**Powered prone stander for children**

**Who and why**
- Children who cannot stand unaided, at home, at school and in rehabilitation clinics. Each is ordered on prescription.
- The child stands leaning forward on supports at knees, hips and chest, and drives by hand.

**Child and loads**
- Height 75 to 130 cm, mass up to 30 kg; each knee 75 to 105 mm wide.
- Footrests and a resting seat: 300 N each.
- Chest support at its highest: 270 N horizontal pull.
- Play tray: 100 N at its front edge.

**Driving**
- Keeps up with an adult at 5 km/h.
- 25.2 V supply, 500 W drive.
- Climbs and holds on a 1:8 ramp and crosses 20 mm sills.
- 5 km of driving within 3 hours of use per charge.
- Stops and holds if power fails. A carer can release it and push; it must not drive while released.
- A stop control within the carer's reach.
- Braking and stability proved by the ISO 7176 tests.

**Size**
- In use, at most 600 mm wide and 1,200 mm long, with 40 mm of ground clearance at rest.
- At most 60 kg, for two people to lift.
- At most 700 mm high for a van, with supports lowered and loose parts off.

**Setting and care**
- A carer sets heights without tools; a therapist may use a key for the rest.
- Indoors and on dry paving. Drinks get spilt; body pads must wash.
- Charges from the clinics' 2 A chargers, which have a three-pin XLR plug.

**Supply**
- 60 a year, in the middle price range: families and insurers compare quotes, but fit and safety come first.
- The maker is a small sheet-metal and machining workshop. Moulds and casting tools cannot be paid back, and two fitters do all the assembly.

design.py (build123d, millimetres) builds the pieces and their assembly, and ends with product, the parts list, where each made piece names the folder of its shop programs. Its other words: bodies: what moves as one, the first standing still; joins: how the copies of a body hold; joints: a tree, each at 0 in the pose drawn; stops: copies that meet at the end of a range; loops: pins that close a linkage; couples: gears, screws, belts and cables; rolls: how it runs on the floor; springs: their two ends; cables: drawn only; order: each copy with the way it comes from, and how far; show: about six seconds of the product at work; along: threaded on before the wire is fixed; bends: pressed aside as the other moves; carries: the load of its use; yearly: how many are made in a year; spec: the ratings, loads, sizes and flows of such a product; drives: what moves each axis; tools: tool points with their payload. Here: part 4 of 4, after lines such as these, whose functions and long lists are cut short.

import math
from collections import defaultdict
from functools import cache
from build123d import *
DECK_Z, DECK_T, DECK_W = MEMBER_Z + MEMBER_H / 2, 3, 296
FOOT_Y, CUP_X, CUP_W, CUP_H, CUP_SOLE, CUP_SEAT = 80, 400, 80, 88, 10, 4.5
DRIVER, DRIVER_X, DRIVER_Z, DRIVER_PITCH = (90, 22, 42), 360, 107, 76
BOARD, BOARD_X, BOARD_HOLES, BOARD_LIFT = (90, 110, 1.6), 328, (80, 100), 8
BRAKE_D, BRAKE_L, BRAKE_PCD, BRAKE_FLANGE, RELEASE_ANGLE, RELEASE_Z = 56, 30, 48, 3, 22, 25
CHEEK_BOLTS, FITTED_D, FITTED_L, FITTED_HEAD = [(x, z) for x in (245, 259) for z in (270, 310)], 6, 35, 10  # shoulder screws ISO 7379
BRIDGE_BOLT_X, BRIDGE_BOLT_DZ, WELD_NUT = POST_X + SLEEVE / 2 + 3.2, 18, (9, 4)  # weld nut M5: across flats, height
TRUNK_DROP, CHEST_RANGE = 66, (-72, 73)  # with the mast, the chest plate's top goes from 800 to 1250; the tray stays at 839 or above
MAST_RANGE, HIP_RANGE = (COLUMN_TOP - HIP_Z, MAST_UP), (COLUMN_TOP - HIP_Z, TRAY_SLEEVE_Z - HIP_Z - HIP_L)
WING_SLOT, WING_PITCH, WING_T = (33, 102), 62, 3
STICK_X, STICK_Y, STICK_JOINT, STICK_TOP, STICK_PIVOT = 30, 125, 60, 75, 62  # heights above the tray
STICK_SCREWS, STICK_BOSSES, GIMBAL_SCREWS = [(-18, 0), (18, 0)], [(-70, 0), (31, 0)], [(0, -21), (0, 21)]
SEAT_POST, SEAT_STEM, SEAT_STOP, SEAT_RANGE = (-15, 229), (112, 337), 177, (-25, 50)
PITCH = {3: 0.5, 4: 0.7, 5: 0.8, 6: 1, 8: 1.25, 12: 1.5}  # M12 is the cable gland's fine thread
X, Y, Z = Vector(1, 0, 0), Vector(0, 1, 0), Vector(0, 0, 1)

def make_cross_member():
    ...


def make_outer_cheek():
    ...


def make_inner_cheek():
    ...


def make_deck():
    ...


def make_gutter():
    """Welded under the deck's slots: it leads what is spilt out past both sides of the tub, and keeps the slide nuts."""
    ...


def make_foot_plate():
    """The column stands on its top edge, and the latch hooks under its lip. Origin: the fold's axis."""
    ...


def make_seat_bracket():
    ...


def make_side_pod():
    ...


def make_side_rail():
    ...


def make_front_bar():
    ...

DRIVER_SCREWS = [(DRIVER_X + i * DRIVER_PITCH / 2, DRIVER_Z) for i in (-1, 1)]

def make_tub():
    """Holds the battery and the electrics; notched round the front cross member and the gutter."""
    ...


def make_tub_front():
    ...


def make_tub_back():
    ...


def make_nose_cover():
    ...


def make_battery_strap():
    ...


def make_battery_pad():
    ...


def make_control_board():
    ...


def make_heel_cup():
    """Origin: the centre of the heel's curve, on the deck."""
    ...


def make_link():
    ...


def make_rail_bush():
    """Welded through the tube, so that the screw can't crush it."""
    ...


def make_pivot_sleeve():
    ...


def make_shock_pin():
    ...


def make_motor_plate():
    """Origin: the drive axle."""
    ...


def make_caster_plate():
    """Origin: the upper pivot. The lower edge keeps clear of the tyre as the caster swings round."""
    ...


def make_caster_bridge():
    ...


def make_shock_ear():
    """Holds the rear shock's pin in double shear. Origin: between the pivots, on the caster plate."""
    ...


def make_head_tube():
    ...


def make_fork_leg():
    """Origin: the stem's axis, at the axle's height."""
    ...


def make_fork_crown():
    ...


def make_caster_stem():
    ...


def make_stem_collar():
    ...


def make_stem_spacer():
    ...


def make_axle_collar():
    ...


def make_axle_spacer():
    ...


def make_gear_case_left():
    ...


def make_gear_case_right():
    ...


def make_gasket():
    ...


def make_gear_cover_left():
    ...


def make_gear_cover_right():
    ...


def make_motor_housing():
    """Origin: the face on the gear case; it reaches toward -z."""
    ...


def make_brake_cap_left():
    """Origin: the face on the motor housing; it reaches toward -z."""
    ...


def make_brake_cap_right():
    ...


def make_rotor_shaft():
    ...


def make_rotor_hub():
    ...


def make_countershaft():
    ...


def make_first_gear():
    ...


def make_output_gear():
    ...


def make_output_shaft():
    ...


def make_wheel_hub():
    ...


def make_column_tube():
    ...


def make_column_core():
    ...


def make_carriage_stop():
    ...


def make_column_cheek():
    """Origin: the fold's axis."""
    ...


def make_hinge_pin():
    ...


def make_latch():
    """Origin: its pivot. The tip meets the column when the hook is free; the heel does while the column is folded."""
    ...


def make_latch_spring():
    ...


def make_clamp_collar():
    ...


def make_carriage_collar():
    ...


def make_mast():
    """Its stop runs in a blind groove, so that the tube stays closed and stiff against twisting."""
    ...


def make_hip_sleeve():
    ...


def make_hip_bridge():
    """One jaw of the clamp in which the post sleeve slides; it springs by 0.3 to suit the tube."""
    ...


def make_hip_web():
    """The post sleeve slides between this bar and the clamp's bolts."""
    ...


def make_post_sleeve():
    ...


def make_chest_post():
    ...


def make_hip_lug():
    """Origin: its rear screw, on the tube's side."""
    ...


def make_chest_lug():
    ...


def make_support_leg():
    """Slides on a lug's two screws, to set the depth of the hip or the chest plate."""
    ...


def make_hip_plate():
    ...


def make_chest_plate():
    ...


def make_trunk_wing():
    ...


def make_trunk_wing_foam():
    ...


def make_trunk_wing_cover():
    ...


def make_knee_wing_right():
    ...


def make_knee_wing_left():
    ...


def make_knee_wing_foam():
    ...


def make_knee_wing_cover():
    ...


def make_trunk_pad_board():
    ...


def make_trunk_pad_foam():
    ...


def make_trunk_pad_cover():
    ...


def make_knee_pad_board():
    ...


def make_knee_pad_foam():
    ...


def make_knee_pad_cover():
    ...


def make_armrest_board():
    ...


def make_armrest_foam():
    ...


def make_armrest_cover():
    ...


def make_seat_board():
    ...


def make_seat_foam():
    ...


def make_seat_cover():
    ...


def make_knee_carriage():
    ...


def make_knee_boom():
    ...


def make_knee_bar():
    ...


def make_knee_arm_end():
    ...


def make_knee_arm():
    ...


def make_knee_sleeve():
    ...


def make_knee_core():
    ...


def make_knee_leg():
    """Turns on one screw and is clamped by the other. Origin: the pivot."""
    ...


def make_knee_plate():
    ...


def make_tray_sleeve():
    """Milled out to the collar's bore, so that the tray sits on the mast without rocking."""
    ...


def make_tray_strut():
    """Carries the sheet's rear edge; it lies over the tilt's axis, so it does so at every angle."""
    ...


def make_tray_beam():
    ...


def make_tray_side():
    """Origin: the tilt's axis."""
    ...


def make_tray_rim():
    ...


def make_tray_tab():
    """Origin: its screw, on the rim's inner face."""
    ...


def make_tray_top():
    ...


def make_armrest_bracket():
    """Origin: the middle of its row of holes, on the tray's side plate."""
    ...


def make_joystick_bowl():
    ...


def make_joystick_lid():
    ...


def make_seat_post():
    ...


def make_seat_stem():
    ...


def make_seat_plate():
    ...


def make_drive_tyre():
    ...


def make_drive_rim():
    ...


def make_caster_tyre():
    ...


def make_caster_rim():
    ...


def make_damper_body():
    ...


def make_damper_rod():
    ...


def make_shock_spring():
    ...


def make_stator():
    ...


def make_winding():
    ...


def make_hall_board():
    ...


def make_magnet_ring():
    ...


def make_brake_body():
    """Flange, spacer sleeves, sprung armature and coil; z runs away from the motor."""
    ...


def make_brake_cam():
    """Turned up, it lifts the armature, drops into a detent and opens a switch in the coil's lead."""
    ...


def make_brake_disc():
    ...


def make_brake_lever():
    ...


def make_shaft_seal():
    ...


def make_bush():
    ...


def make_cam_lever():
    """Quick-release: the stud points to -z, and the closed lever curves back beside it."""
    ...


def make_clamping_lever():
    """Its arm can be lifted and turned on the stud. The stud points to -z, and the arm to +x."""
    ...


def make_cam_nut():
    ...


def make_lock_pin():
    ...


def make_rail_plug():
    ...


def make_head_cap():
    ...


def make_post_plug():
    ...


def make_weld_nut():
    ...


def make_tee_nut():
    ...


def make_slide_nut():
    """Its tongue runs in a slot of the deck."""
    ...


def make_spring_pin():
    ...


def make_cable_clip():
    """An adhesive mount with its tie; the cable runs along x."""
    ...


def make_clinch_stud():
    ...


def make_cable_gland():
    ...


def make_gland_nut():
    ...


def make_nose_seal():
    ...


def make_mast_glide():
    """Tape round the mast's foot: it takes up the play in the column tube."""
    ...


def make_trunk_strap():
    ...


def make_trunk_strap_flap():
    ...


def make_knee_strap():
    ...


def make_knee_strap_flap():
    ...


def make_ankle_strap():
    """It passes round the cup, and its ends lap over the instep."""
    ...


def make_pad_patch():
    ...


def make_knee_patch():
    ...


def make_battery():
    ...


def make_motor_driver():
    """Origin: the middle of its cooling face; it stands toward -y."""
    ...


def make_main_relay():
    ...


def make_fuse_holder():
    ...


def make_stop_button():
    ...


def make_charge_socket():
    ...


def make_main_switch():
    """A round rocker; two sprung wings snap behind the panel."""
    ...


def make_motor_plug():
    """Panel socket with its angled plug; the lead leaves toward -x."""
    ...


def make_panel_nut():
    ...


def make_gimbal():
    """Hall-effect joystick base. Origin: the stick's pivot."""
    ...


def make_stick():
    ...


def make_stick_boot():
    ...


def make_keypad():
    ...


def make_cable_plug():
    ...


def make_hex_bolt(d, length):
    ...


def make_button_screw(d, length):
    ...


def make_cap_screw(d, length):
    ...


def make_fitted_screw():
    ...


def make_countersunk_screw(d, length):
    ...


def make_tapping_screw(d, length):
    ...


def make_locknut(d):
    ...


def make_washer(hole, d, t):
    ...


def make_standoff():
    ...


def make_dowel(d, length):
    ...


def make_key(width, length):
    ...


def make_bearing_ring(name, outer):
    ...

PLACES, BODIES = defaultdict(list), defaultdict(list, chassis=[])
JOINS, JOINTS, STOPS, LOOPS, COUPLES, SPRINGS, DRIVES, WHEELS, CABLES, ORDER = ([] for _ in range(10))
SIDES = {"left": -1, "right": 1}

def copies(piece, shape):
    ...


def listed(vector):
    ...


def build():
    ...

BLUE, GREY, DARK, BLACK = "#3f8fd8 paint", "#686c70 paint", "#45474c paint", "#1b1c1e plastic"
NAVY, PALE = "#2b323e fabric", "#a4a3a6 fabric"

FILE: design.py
S235, DC01, ALU, STAINLESS, TURNING, GEAR = "mild steel S235", "steel DC01", "aluminium 6061-T6", "stainless steel 304", "stainless steel 303", "alloy steel 42CrMo4"
MADE = [
    (S235, DARK, "Cross member, Outer cheek, Inner cheek, Deck, Foot plate, Seat bracket, Motor plate, Caster plate, Caster bridge, Shock ear, Head tube, Trunk wing, Knee wing left, Knee wing right, Tray tab, Column cheek"),
    (S235, GREY, "Knee carriage, Carriage collar, Knee boom, Knee bar, Armrest bracket"),
    (S235, BLUE, "Side rail, Front bar, Rail bush, Fork leg, Fork crown, Column tube, Clamp collar, Hip sleeve, Carriage stop, Hip bridge, Hip web, Post sleeve, Hip lug, Support leg, Hip plate, Chest plate, Knee sleeve, Knee leg, Knee plate, Tray sleeve, Tray beam, Tray side, Tray strut, Seat post"),
    (S235, "zinc steel", "Mast, Chest post, Chest lug, Knee arm, Knee arm end, Seat stem, Seat plate"),
    (GEAR, "zinc steel", "Wheel hub, Caster stem, Shock pin"),
    (DC01, "#55565c paint", "Side pod, Tub, Tub front, Tub back, Battery strap"),
    (DC01, GREY, "Tray rim"),
    (DC01, DARK, "Gutter"),
    (ALU, BLUE, "Link"),
    ("aluminium 7075-T6", BLUE, "Latch"),
    (ALU, "aluminium", "Gear case left, Gear case right, Gear cover left, Gear cover right, Motor housing, Rotor hub, Column core, Knee core"),
    (TURNING, "stainless steel", "Pivot sleeve, Stem collar, Stem spacer, Axle collar, Axle spacer, Hinge pin"),
    (GEAR, "steel", "Rotor shaft, Countershaft, First gear, Output gear, Output shaft"),
    ("PA12", BLACK, "Heel cup, Joystick bowl, Joystick lid"),
    ("PA12", "#303134 plastic", "Brake cap left, Brake cap right"),
    ("PA12", "#55565c plastic", "Nose cover"),
    ("acrylic", "clear", "Tray top"),
    ("card", "#6b7a5a card", "Gasket"),
    ("spring steel", "steel", "Latch spring"),
    ("FR4", "green", "Control board"),
    ("plywood", "#23272f paint", "Trunk pad board, Knee pad board, Armrest board, Seat board"),
    ("foam", "grey foam", "Battery pad, Trunk pad foam, Knee pad foam, Armrest foam, Seat foam, Trunk wing foam, Knee wing foam"),
    ("fabric", NAVY, "Trunk pad cover, Trunk wing cover, Knee wing cover"),
    ("fabric", PALE, "Knee pad cover, Armrest cover, Seat cover"),
]


def bought(name, material, finish, grams, **words):
    return {"bought": name, "material": material, "finish": finish, "grams": grams, **words}

def thread(d, start, end, male=False):
    return {"male": male, "d": d, "pitch": PITCH.get(d, 1), "from": listed(start), "to": listed(end)}


def standard(piece):
    """The order name of a screw, nut, pin, key or bearing."""
    kinds = {"Hex bolt": "ISO4017", "Button screw": "ISO7380", "Cap screw": "ISO4762", "Countersunk screw": "ISO10642", "Tapping screw": "TAPPING", "Locknut": "ISO10511", "Washer": "ISO7089", "Dowel": "ISO2338", "Bearing": "BEARING"}
    kind, _, size = piece.removesuffix(" inner").removesuffix(" outer").rpartition(" ")
    if kind == "Key":
        return {"bought": f"parallel key DIN 6885 A {size}", "material": "steel C45", "finish": "steel"}
    return {"bought": f"{kinds[kind]} {size}", **({"finish": "zinc steel"} if "screw" in kind else {})}


DRIVE_WHEEL, CASTER_WHEEL = "wheelchair drive wheel 12 1/2 x 2 1/4, solid tyre, 75 kg", "wheelchair caster wheel 200 x 32, five spokes, 50 kg"
SHOCK_UNIT = "coil-over shock absorber 160 mm, spring 67 N/mm, preload 500 N, set by a ring"
MOTOR_KIT = "frameless brushless motor 85 x 13, 24 V 250 W, 0.8 N m at 2900 rpm, 1.6 N m peak, Hall sensors"
BRAKE_UNIT, STICK_UNIT = "spring-applied brake 56 x 30 with light springs, 0.5 N m, 24 V 9 W, bore 8, with flange, and latching hand release with detent and switch", "Hall-effect joystick 5 V, two axes, spring-centred"
BOUGHT = {
    "Drive rim": bought(DRIVE_WHEEL, "aluminium A356", "#1b1c1e paint", 1250),
    "Drive tyre": bought(DRIVE_WHEEL, "rubber", "#b4b6bb rubber", 950),
    "Caster rim": bought(CASTER_WHEEL, "PA6-GF30", BLACK, 230),
    "Caster tyre": bought(CASTER_WHEEL, "rubber", "#a2a3a3 rubber", 380),
    "Damper body": bought(SHOCK_UNIT, "aluminium 6061-T6", "chrome", 140),
    "Damper rod": bought(SHOCK_UNIT, "steel C45", "chrome", 120),
    "Shock spring": bought(SHOCK_UNIT, "spring steel", "black paint", 190),
    "Stator": bought(MOTOR_KIT, "electrical steel M270-35A", "steel", 164),
    "Winding": bought(MOTOR_KIT, "copper", "copper", 84),
    "Hall board": bought(MOTOR_KIT, "FR4", "green", 4),
    "Magnet ring": bought(MOTOR_KIT, "steel ring with neodymium magnets", "nickel", 120),
    "Brake body": bought(BRAKE_UNIT, S235, "zinc steel", 300),
    "Brake cam": bought(BRAKE_UNIT, "steel C45", "zinc steel", 40, threads=[thread(5, X * (BRAKE_D / 2), X * (BRAKE_D / 2 - 8))]),
    "Brake disc": bought(BRAKE_UNIT, "steel hub, lined disc", "black", 25),
    "Brake lever": bought("release handle M5 with red grip", "steel", "#c8203c plastic", 14, threads=[thread(5, Z * (BRAKE_D / 2 + 1), Z * (BRAKE_D / 2 - 7), True)]),
    "Shaft seal": bought("rotary shaft seal 17 x 30 x 7, type A, nbr", "rubber", "black rubber", 7.4),
    "Bush": bought("flanged plain bush 12 x 14 x 9, flange 20, plastic", "filled pa6 with solid lubricant", "dark grey plastic", 0.8),
    "Cam lever": bought("quick-release cam lever M6 x 40", "aluminium 6061-T6", "black paint", 20, threads=[thread(6, Z * -24, Z * -40, True)]),
    "Cam nut": bought("knurled quick-release nut M6", "aluminium 6061-T6", "black paint", 3, threads=[thread(6, Z * 0, Z * 9)]),
    "Clamping lever": bought("adjustable clamping lever M6 x 12, arm 45 mm, steel stud", "PA6-GF30", BLACK, 18, threads=[thread(6, Z * 0, Z * -12, True)]),
    "Lock pin": bought("ball detent pin 8 x 36 with knob", STAINLESS, "stainless steel", 35),
    "Rail plug": bought("tube end plug for tube dia. 20 x 1-2", "LDPE", BLACK, 1, flexible=True),
    "Post plug": bought("tube end plug for tube 25 x 25 x 1-2.5", "LDPE", "white plastic", 2, flexible=True),
    "Head cap": bought("caster stem dust cap 28", "LDPE", BLACK, 2, flexible=True),
    "Motor plug": bought("circular panel connector 22 mm with angled plug and cord grip, 3 x 25 A and 7 signal poles, keyed", "PA6", BLACK, 48, threads=[thread(21.8, Z * 0, Z * -12, True)]),
    "Cable clip": bought("self-adhesive tie mount 19 x 19 with cable tie", "PA6", BLACK, 1),
    "Spring pin": bought("slotted spring pin ISO 8752 8 x 40, heavy duty", "spring steel", "blackened steel", 9.5),
    "Cable gland": {"bought": "GLAND M12", "finish": BLACK},
    "Gland nut": bought("locknut M12 x 1.5 for a cable gland, nylon", "PA6", BLACK, 1, threads=[thread(12, Z * 0, Z * 5)]),
    "Nose seal": bought("self-adhesive closed-cell EPDM foam tape 10 x 3", "foam", "black foam", 1),
    "Mast glide": bought("self-adhesive nylon slide tape 15 x 0.4", "PA6", "white plastic", 0.7, flexible=True),
    "Trunk strap": bought("hook-and-loop belt 50 mm, half with loops, with a sewn eye", "fabric", NAVY, 18, flexible=True),
    "Trunk strap flap": bought("hook-and-loop belt 50 mm, half with hooks, with a sewn eye", "fabric", NAVY, 23, flexible=True),
    "Knee strap": bought("hook-and-loop strap 38 mm, half with loops, with a sewn eye", "fabric", NAVY, 8, flexible=True),
    "Knee strap flap": bought("hook-and-loop strap 38 mm, half with hooks, with a sewn eye", "fabric", NAVY, 9, flexible=True),
    "Ankle strap": bought("hook-and-loop strap 25 mm", "fabric", "black fabric", 12, flexible=True),
    "Pad patch": bought("self-adhesive hook-and-loop pair 25 x 80", "fabric", "black fabric", 3),
    "Knee patch": bought("self-adhesive hook-and-loop pair 40 x 40", "fabric", "black fabric", 2.4),
    "Battery": bought("lithium-ion battery pack 25.2 V 7.8 Ah, 7S3P, with protection board and thermistor", "cells in shrink sleeve", "blue plastic", 1150),
    "Motor driver": bought("brushless motor driver 18-36 V, 15 A rated, 30 A peak, Hall input, potted", "aluminium 6063-T6", "aluminium", 170, threads=[thread(4, (x - DRIVER_X, 0, 0), (x - DRIVER_X, -9, 0)) for x, _ in DRIVER_SCREWS]),
    "Main relay": bought("relay 24 V coil, 40 A, with tab", "PA6", BLACK, 38),
    "Fuse holder": bought("two-way blade fuse holder with a 30 A and a 3 A fuse, cap and negative bar", "PA6", BLACK, 25),
    "Stop button": bought("latching mushroom stop button 22 mm, one NC contact, 24 V 3 A", "PA6", "red plastic", 45, threads=[thread(21.8, Z * 0, Z * -12, True)]),
    "Main switch": bought("round rocker switch, hole 15, on-off, 3 A 250 V", "PA6", BLACK, 3.1),
    "Charge socket": bought("XLR charge socket, three pins, 22 mm panel thread", "PA6", BLACK, 20, threads=[thread(21.8, Z * 0, Z * -12, True)]),
    "Panel nut": bought("panel nut M22 x 1", "PA6", BLACK, 2, threads=[thread(21.8, Z * 0, Z * 4)]),
    "Gimbal": bought(STICK_UNIT, "PA6-GF30", BLACK, 45, threads=[thread(3, (x, y, STICK_TOP - 3 - STICK_PIVOT), (x, y, STICK_TOP - 9 - STICK_PIVOT)) for x, y in GIMBAL_SCREWS]),
    "Stick": bought(STICK_UNIT, "PA6-GF30", "#2c2d30 plastic", 16),
    "Stick boot": bought("joystick gaiter 34 mm", "rubber", "black rubber", 5),
    "Keypad": bought("membrane keypad, four keys on a resistor ladder and five serial lamps", "PET", "#4a4d52 plastic", 5),
    "Cable plug": bought("ten-pole in-line plug and socket, 3 A, keyed and latching", "PVC", BLACK, 18),
    "Fitted screw": bought("socket shoulder screw ISO 7379 6 x 35, thread M5", "steel", "zinc steel", 11.5, threads=[thread(5, Z * -FITTED_L, Z * (-FITTED_L - 9.5), True)]),
    "Standoff": bought("hexagon standoff M3 x 8, tapped through", "brass C360", "brass", 1.3, threads=[thread(3, Z * 0, Z * BOARD_LIFT)]),
    "Weld nut": bought("hexagon weld nut M5 without pilot, 9 x 4", "cold-heading steel C10C", "zinc steel", 2, threads=[thread(5, Z * 0, Z * WELD_NUT[1])]),
    "Tee nut": bought("pronged tee nut M5 x 8", "steel", "zinc steel", 2.8, threads=[thread(5, Z * -8, Z * 1.2)]),
    "Slide nut": bought("sliding nut M6 for an 8 mm slot", "steel", "zinc steel", 9, threads=[thread(6, Z * -5, Z * (DECK_T - 0.5))]),
    "Clinch stud": bought("self-clinching stud M6 x 15", "steel", "zinc steel", 3.5, threads=[thread(6, Z * -WING_T, Z * -15, True)]),
    "Large washer M6": bought("large washer ISO 7093 M6", "steel", "zinc steel", 2.8),
    "Stem washer": bought("washer 6.4 x 16 x 1.6", "steel", "zinc steel", 2.1),
}
PIECES = {name: {"folder": name.lower().replace(" ", "_"), "material": material, "finish": finish} for material, finish, names in MADE for name in names.split(", ")}

if __name__ == "__main__":
    build()
    assembly = Compound(children=[
        *copies("Cross member", make_cross_member()),  # Cross member
        *copies("Deck", make_deck()),  # Deck
        *copies("Gutter", make_gutter()),  # Gutter
        *copies("Weld nut", make_weld_nut()),  # Weld nut
        *copies("Foot plate", make_foot_plate()),  # Foot plate
        *copies("Seat bracket", make_seat_bracket()),  # Seat bracket
        *copies("Inner cheek", make_inner_cheek()),  # Inner cheek
        *copies("Outer cheek", make_outer_cheek()),  # Outer cheek
        *copies("Slide nut", make_slide_nut()),  # Slide nut
        *copies("Heel cup", make_heel_cup()),  # Heel cup
        *copies("Large washer M6", make_washer(6.4, 18, 1.6)),  # Large washer M6
        *copies("Button screw M6x16", make_button_screw(6, 16)),  # Button screw M6x16
        *copies("Ankle strap", make_ankle_strap()),  # Ankle strap
        *copies("Tub", make_tub()),  # Tub
        *copies("Tub front", make_tub_front()),  # Tub front
        *copies("Tub back", make_tub_back()),  # Tub back
        *copies("Front bar", make_front_bar()),  # Front bar
        *copies("Rail bush", make_rail_bush()),  # Rail bush
        *copies("Rail plug", make_rail_plug()),  # Rail plug
        *copies("Button screw M6x30", make_button_screw(6, 30)),  # Button screw M6x30
        *copies("Locknut M6", make_locknut(6)),  # Locknut M6
        *copies("Motor plug", make_motor_plug()),  # Motor plug
        *copies("Panel nut", make_panel_nut()),  # Panel nut
        *copies("Cable clip", make_cable_clip()),  # Cable clip
        *copies("Stop button", make_stop_button()),  # Stop button
        *copies("Charge socket", make_charge_socket()),  # Charge socket
        *copies("Main switch", make_main_switch()),  # Main switch
        *copies("Standoff", make_standoff()),  # Standoff
        *copies("Button screw M3x5", make_button_screw(3, 5)),  # Button screw M3x5
        *copies("Control board", make_control_board()),  # Control board
        *copies("Motor driver", make_motor_driver()),  # Motor driver
        *copies("Button screw M4x10", make_button_screw(4, 10)),  # Button screw M4x10
        *copies("Main relay", make_main_relay()),  # Main relay
        *copies("Locknut M4", make_locknut(4)),  # Locknut M4
        *copies("Battery", make_battery()),  # Battery
        *copies("Battery strap", make_battery_strap()),  # Battery strap
        *copies("Fuse holder", make_fuse_holder()),  # Fuse holder
        *copies("Battery pad", make_battery_pad()),  # Battery pad
        *copies("Button screw M5x12", make_button_screw(5, 12)),  # Button screw M5x12
        *copies("Locknut M5", make_locknut(5)),  # Locknut M5
        *copies("Nose cover", make_nose_cover()),  # Nose cover
        *copies("Cable gland", make_cable_gland()),  # Cable gland
        *copies("Gland nut", make_gland_nut()),  # Gland nut
        *copies("Nose seal", make_nose_seal()),  # Nose seal
        *copies("Button screw M5x10", make_button_screw(5, 10)),  # Button screw M5x10
        *copies("Link", make_link()),  # Link
        *copies("Bush", make_bush()),  # Bush
        *copies("Pivot sleeve", make_pivot_sleeve()),  # Pivot sleeve
        *copies("Motor plate", make_motor_plate()),  # Motor plate
        *copies("Gear case left", make_gear_case_left()),  # Gear case left
        *copies("Countershaft", make_countershaft()),  # Countershaft
        *copies("Key 4x4x8", make_key(4, 8)),  # Key 4x4x8
        *copies("First gear", make_first_gear()),  # First gear
        *copies("Output shaft", make_output_shaft()),  # Output shaft
        *copies("Key 6x6x10", make_key(6, 10)),  # Key 6x6x10
        *copies("Output gear", make_output_gear()),  # Output gear
        *copies("Bearing 608 outer", make_bearing_ring("608", True)),  # Bearing 608 outer
        *copies("Bearing 608 inner", make_bearing_ring("608", False)),  # Bearing 608 inner
        *copies("Bearing 6903 outer", make_bearing_ring("6903", True)),  # Bearing 6903 outer
        *copies("Bearing 6903 inner", make_bearing_ring("6903", False)),  # Bearing 6903 inner
        *copies("Dowel 4x12", make_dowel(4, 12)),  # Dowel 4x12
        *copies("Gasket", make_gasket()),  # Gasket
        *copies("Gear cover left", make_gear_cover_left()),  # Gear cover left
        *copies("Bearing 6003 outer", make_bearing_ring("6003", True)),  # Bearing 6003 outer
        *copies("Bearing 6003 inner", make_bearing_ring("6003", False)),  # Bearing 6003 inner
        *copies("Shaft seal", make_shaft_seal()),  # Shaft seal
        *copies("Cap screw M4x16", make_cap_screw(4, 16)),  # Cap screw M4x16
        *copies("Rotor shaft", make_rotor_shaft()),  # Rotor shaft
        *copies("Bearing 6000 outer", make_bearing_ring("6000", True)),  # Bearing 6000 outer
        *copies("Bearing 6000 inner", make_bearing_ring("6000", False)),  # Bearing 6000 inner
        *copies("Key 3x3x10", make_key(3, 10)),  # Key 3x3x10
        *copies("Rotor hub", make_rotor_hub()),  # Rotor hub
        *copies("Magnet ring", make_magnet_ring()),  # Magnet ring
        *copies("Motor housing", make_motor_housing()),  # Motor housing
        *copies("Stator", make_stator()),  # Stator
        *copies("Winding", make_winding()),  # Winding
        *copies("Hall board", make_hall_board()),  # Hall board
        *copies("Cap screw M4x45", make_cap_screw(4, 45)),  # Cap screw M4x45
        *copies("Key 2x2x8", make_key(2, 8)),  # Key 2x2x8
        *copies("Brake body", make_brake_body()),  # Brake body
        *copies("Brake disc", make_brake_disc()),  # Brake disc
        *copies("Brake cam", make_brake_cam()),  # Brake cam
        *copies("Cap screw M3x35", make_cap_screw(3, 35)),  # Cap screw M3x35
        *copies("Brake cap left", make_brake_cap_left()),  # Brake cap left
        *copies("Button screw M4x12", make_button_screw(4, 12)),  # Button screw M4x12
        *copies("Brake lever", make_brake_lever()),  # Brake lever
        *copies("Key 5x5x16", make_key(5, 16)),  # Key 5x5x16
        *copies("Wheel hub", make_wheel_hub()),  # Wheel hub
        *copies("Button screw M6x12", make_button_screw(6, 12)),  # Button screw M6x12
        *copies("Damper body", make_damper_body()),  # Damper body
        *copies("Damper rod", make_damper_rod()),  # Damper rod
        *copies("Shock spring", make_shock_spring()),  # Shock spring
        *copies("Shock pin", make_shock_pin()),  # Shock pin
        *copies("Washer M8", make_washer(8.4, 16, 1.6)),  # Washer M8
        *copies("Hex bolt M8x80", make_hex_bolt(8, 80)),  # Hex bolt M8x80
        *copies("Hex bolt M8x45", make_hex_bolt(8, 45)),  # Hex bolt M8x45
        *copies("Locknut M8", make_locknut(8)),  # Locknut M8
        *copies("Hex bolt M8x90", make_hex_bolt(8, 90)),  # Hex bolt M8x90
        *copies("Hex bolt M8x55", make_hex_bolt(8, 55)),  # Hex bolt M8x55
        *copies("Drive rim", make_drive_rim()),  # Drive rim
        *copies("Drive tyre", make_drive_tyre()),  # Drive tyre
        *copies("Head tube", make_head_tube()),  # Head tube
        *copies("Caster plate", make_caster_plate()),  # Caster plate
        *copies("Caster bridge", make_caster_bridge()),  # Caster bridge
        *copies("Shock ear", make_shock_ear()),  # Shock ear
        *copies("Fork crown", make_fork_crown()),  # Fork crown
        *copies("Fork leg", make_fork_leg()),  # Fork leg
        *copies("Caster stem", make_caster_stem()),  # Caster stem
        *copies("Stem collar", make_stem_collar()),  # Stem collar
        *copies("Bearing 6001 outer", make_bearing_ring("6001", True)),  # Bearing 6001 outer
        *copies("Bearing 6001 inner", make_bearing_ring("6001", False)),  # Bearing 6001 inner
        *copies("Stem spacer", make_stem_spacer()),  # Stem spacer
        *copies("Stem washer", make_washer(6.4, 16, 1.6)),  # Stem washer
        *copies("Head cap", make_head_cap()),  # Head cap
        *copies("Caster rim", make_caster_rim()),  # Caster rim
        *copies("Caster tyre", make_caster_tyre()),  # Caster tyre
        *copies("Axle spacer", make_axle_spacer()),  # Axle spacer
        *copies("Axle collar", make_axle_collar()),  # Axle collar
        *copies("Hex bolt M8x65", make_hex_bolt(8, 65)),  # Hex bolt M8x65
        *copies("Side pod", make_side_pod()),  # Side pod
        *copies("Button screw M4x6", make_button_screw(4, 6)),  # Button screw M4x6
        *copies("Side rail", make_side_rail()),  # Side rail
        *copies("Button screw M6x35", make_button_screw(6, 35)),  # Button screw M6x35
        *copies("Gear case right", make_gear_case_right()),  # Gear case right
        *copies("Gear cover right", make_gear_cover_right()),  # Gear cover right
        *copies("Brake cap right", make_brake_cap_right()),  # Brake cap right
        *copies("Column tube", make_column_tube()),  # Column tube
        *copies("Carriage stop", make_carriage_stop()),  # Carriage stop
        *copies("Clamp collar", make_clamp_collar()),  # Clamp collar
        *copies("Cam lever", make_cam_lever()),  # Cam lever
        *copies("Cam nut", make_cam_nut()),  # Cam nut
        *copies("Knee carriage", make_knee_carriage()),  # Knee carriage
        *copies("Knee boom", make_knee_boom()),  # Knee boom
        *copies("Knee bar", make_knee_bar()),  # Knee bar
        *copies("Carriage collar", make_carriage_collar()),  # Carriage collar
        *copies("Column core", make_column_core()),  # Column core
        *copies("Column cheek", make_column_cheek()),  # Column cheek
        *copies("Fitted screw", make_fitted_screw()),  # Fitted screw
        *copies("Hinge pin", make_hinge_pin()),  # Hinge pin
        *copies("Spring pin", make_spring_pin()),  # Spring pin
        *copies("Latch", make_latch()),  # Latch
        *copies("Latch spring", make_latch_spring()),  # Latch spring
        *copies("Knee arm end", make_knee_arm_end()),  # Knee arm end
        *copies("Knee arm", make_knee_arm()),  # Knee arm
        *copies("Knee sleeve", make_knee_sleeve()),  # Knee sleeve
        *copies("Knee core", make_knee_core()),  # Knee core
        *copies("Knee plate", make_knee_plate()),  # Knee plate
        *copies("Knee leg", make_knee_leg()),  # Knee leg
        *copies("Knee wing left", make_knee_wing_left()),  # Knee wing left
        *copies("Clinch stud", make_clinch_stud()),  # Clinch stud
        *copies("Knee wing foam", make_knee_wing_foam()),  # Knee wing foam
        *copies("Knee wing cover", make_knee_wing_cover()),  # Knee wing cover
        *copies("Knee wing right", make_knee_wing_right()),  # Knee wing right
        *copies("Knee patch", make_knee_patch()),  # Knee patch
        *copies("Knee pad board", make_knee_pad_board()),  # Knee pad board
        *copies("Knee pad foam", make_knee_pad_foam()),  # Knee pad foam
        *copies("Knee pad cover", make_knee_pad_cover()),  # Knee pad cover
        *copies("Knee strap", make_knee_strap()),  # Knee strap
        *copies("Knee strap flap", make_knee_strap_flap()),  # Knee strap flap
        *copies("Button screw M5x8", make_button_screw(5, 8)),  # Button screw M5x8
        *copies("Mast", make_mast()),  # Mast
        *copies("Mast glide", make_mast_glide()),  # Mast glide
        *copies("Hip sleeve", make_hip_sleeve()),  # Hip sleeve
        *copies("Hip web", make_hip_web()),  # Hip web
        *copies("Hip bridge", make_hip_bridge()),  # Hip bridge
        *copies("Post sleeve", make_post_sleeve()),  # Post sleeve
        *copies("Hip lug", make_hip_lug()),  # Hip lug
        *copies("Chest post", make_chest_post()),  # Chest post
        *copies("Chest lug", make_chest_lug()),  # Chest lug
        *copies("Post plug", make_post_plug()),  # Post plug
        *copies("Button screw M6x50", make_button_screw(6, 50)),  # Button screw M6x50
        *copies("Hip plate", make_hip_plate()),  # Hip plate
        *copies("Support leg", make_support_leg()),  # Support leg
        *copies("Pad patch", make_pad_patch()),  # Pad patch
        *copies("Trunk pad board", make_trunk_pad_board()),  # Trunk pad board
        *copies("Trunk pad foam", make_trunk_pad_foam()),  # Trunk pad foam
        *copies("Trunk pad cover", make_trunk_pad_cover()),  # Trunk pad cover
        *copies("Trunk wing", make_trunk_wing()),  # Trunk wing
        *copies("Trunk wing foam", make_trunk_wing_foam()),  # Trunk wing foam
        *copies("Trunk wing cover", make_trunk_wing_cover()),  # Trunk wing cover
        *copies("Trunk strap", make_trunk_strap()),  # Trunk strap
        *copies("Trunk strap flap", make_trunk_strap_flap()),  # Trunk strap flap
        *copies("Chest plate", make_chest_plate()),  # Chest plate
        *copies("Tray sleeve", make_tray_sleeve()),  # Tray sleeve
        *copies("Tray beam", make_tray_beam()),  # Tray beam
        *copies("Tray side", make_tray_side()),  # Tray side
        *copies("Tray strut", make_tray_strut()),  # Tray strut
        *copies("Tray rim", make_tray_rim()),  # Tray rim
        *copies("Tray tab", make_tray_tab()),  # Tray tab
        *copies("Tray top", make_tray_top()),  # Tray top
        *copies("Joystick bowl", make_joystick_bowl()),  # Joystick bowl
        *copies("Joystick lid", make_joystick_lid()),  # Joystick lid
        *copies("Gimbal", make_gimbal()),  # Gimbal
        *copies("Stick", make_stick()),  # Stick
        *copies("Stick boot", make_stick_boot()),  # Stick boot
        *copies("Countersunk screw M3x8", make_countersunk_screw(3, 8)),  # Countersunk screw M3x8
        *copies("Keypad", make_keypad()),  # Keypad
        *copies("Tapping screw 2.9x13", make_tapping_screw(2.9, 13)),  # Tapping screw 2.9x13
        *copies("Tapping screw 4.2x16", make_tapping_screw(4.2, 16)),  # Tapping screw 4.2x16
        *copies("Armrest bracket", make_armrest_bracket()),  # Armrest bracket
        *copies("Clamping lever", make_clamping_lever()),  # Clamping lever
        *copies("Armrest board", make_armrest_board()),  # Armrest board
        *copies("Tee nut", make_tee_nut()),  # Tee nut
        *copies("Armrest foam", make_armrest_foam()),  # Armrest foam
        *copies("Armrest cover", make_armrest_cover()),  # Armrest cover
        *copies("Seat post", make_seat_post()),  # Seat post
        *copies("Seat stem", make_seat_stem()),  # Seat stem
        *copies("Seat plate", make_seat_plate()),  # Seat plate
        *copies("Seat board", make_seat_board()),  # Seat board
        *copies("Seat foam", make_seat_foam()),  # Seat foam
        *copies("Seat cover", make_seat_cover()),  # Seat cover
        *copies("Lock pin", make_lock_pin()),  # Lock pin
        *copies("Cable plug", make_cable_plug()),  # Cable plug
    ])

SMALL = {"mast": MAST_RANGE[0], "trunk drop": -35, "knee height": -90, "seat height": SEAT_RANGE[0]}  # a child of 1 m, with the tray at its elbows
TALLEST = {"mast": MAST_RANGE[1], "trunk drop": 0, "chest height": CHEST_RANGE[1], "knee height": 0, "seat height": SEAT_RANGE[1], "hip depth": 15, "chest depth": 15}
TALLEST |= {f"{side} {name}": by for side in SIDES for name, by in (("hip wing", 15), ("chest wing", 25), ("knee depth", 30), ("knee turn", 8), ("knee left wing", 10), ("knee right wing", 10))}

product = {
    "name": "Powered prone stander for children",
    "yearly": 60,
    "pieces": {name: PIECES.get(name) or BOUGHT.get(name) or standard(name) for name in PLACES},
    "bodies": dict(BODIES),
    "joins": JOINS,
    "joints": JOINTS,
    "stops": STOPS,
    "loops": LOOPS,
    "couples": COUPLES,
    "springs": SPRINGS,
    "bends": [["Stick boot-1", "Stick-1"]],
    "drives": DRIVES,
    "rolls": {"along": [-1, 0, 0], "wheels": WHEELS},
    "cables": CABLES,
    "order": ORDER,
    "tools": [{"on": "Deck-1", "at": [CUP_X - 30, 0, DECK_Z + DECK_T], "payload_kg": 30}],
    "carries": [{"on": ["Heel cup-1", "Heel cup-2"], "newtons": 300}, {"on": ["Seat board-1"], "newtons": 300}],
    "spec": {"grams": 47000, "volts": 25.2, "watts": 500, "loads": [{"on": "Chest plate-1", "newtons": 270, "way": [1, 0, 0]}]},  # a pull that would tip it at full height
    "show": [
        {"move": SMALL, "seconds": 0.8},
        {"move": TALLEST, "seconds": 1.2},
        {"move": {"stick.tilt": -12}, "seconds": 0.3},
        {"move": {"roll": 700}, "seconds": 1.6},
        {"move": {"left swivel": 60, "right swivel": 60, "stick.lean": 10}, "seconds": 0.8},
        {"move": {"left front shock": 7, "right rear shock": 7}, "seconds": 0.4},
        {"move": {"left front shock": 0, "right rear shock": 0, "stick.tilt": 0, "stick.lean": 0, "left swivel": 0, "right swivel": 0}, "seconds": 0.4},
        {"move": dict.fromkeys(TALLEST, 0), "seconds": 0.8},
    ],
}
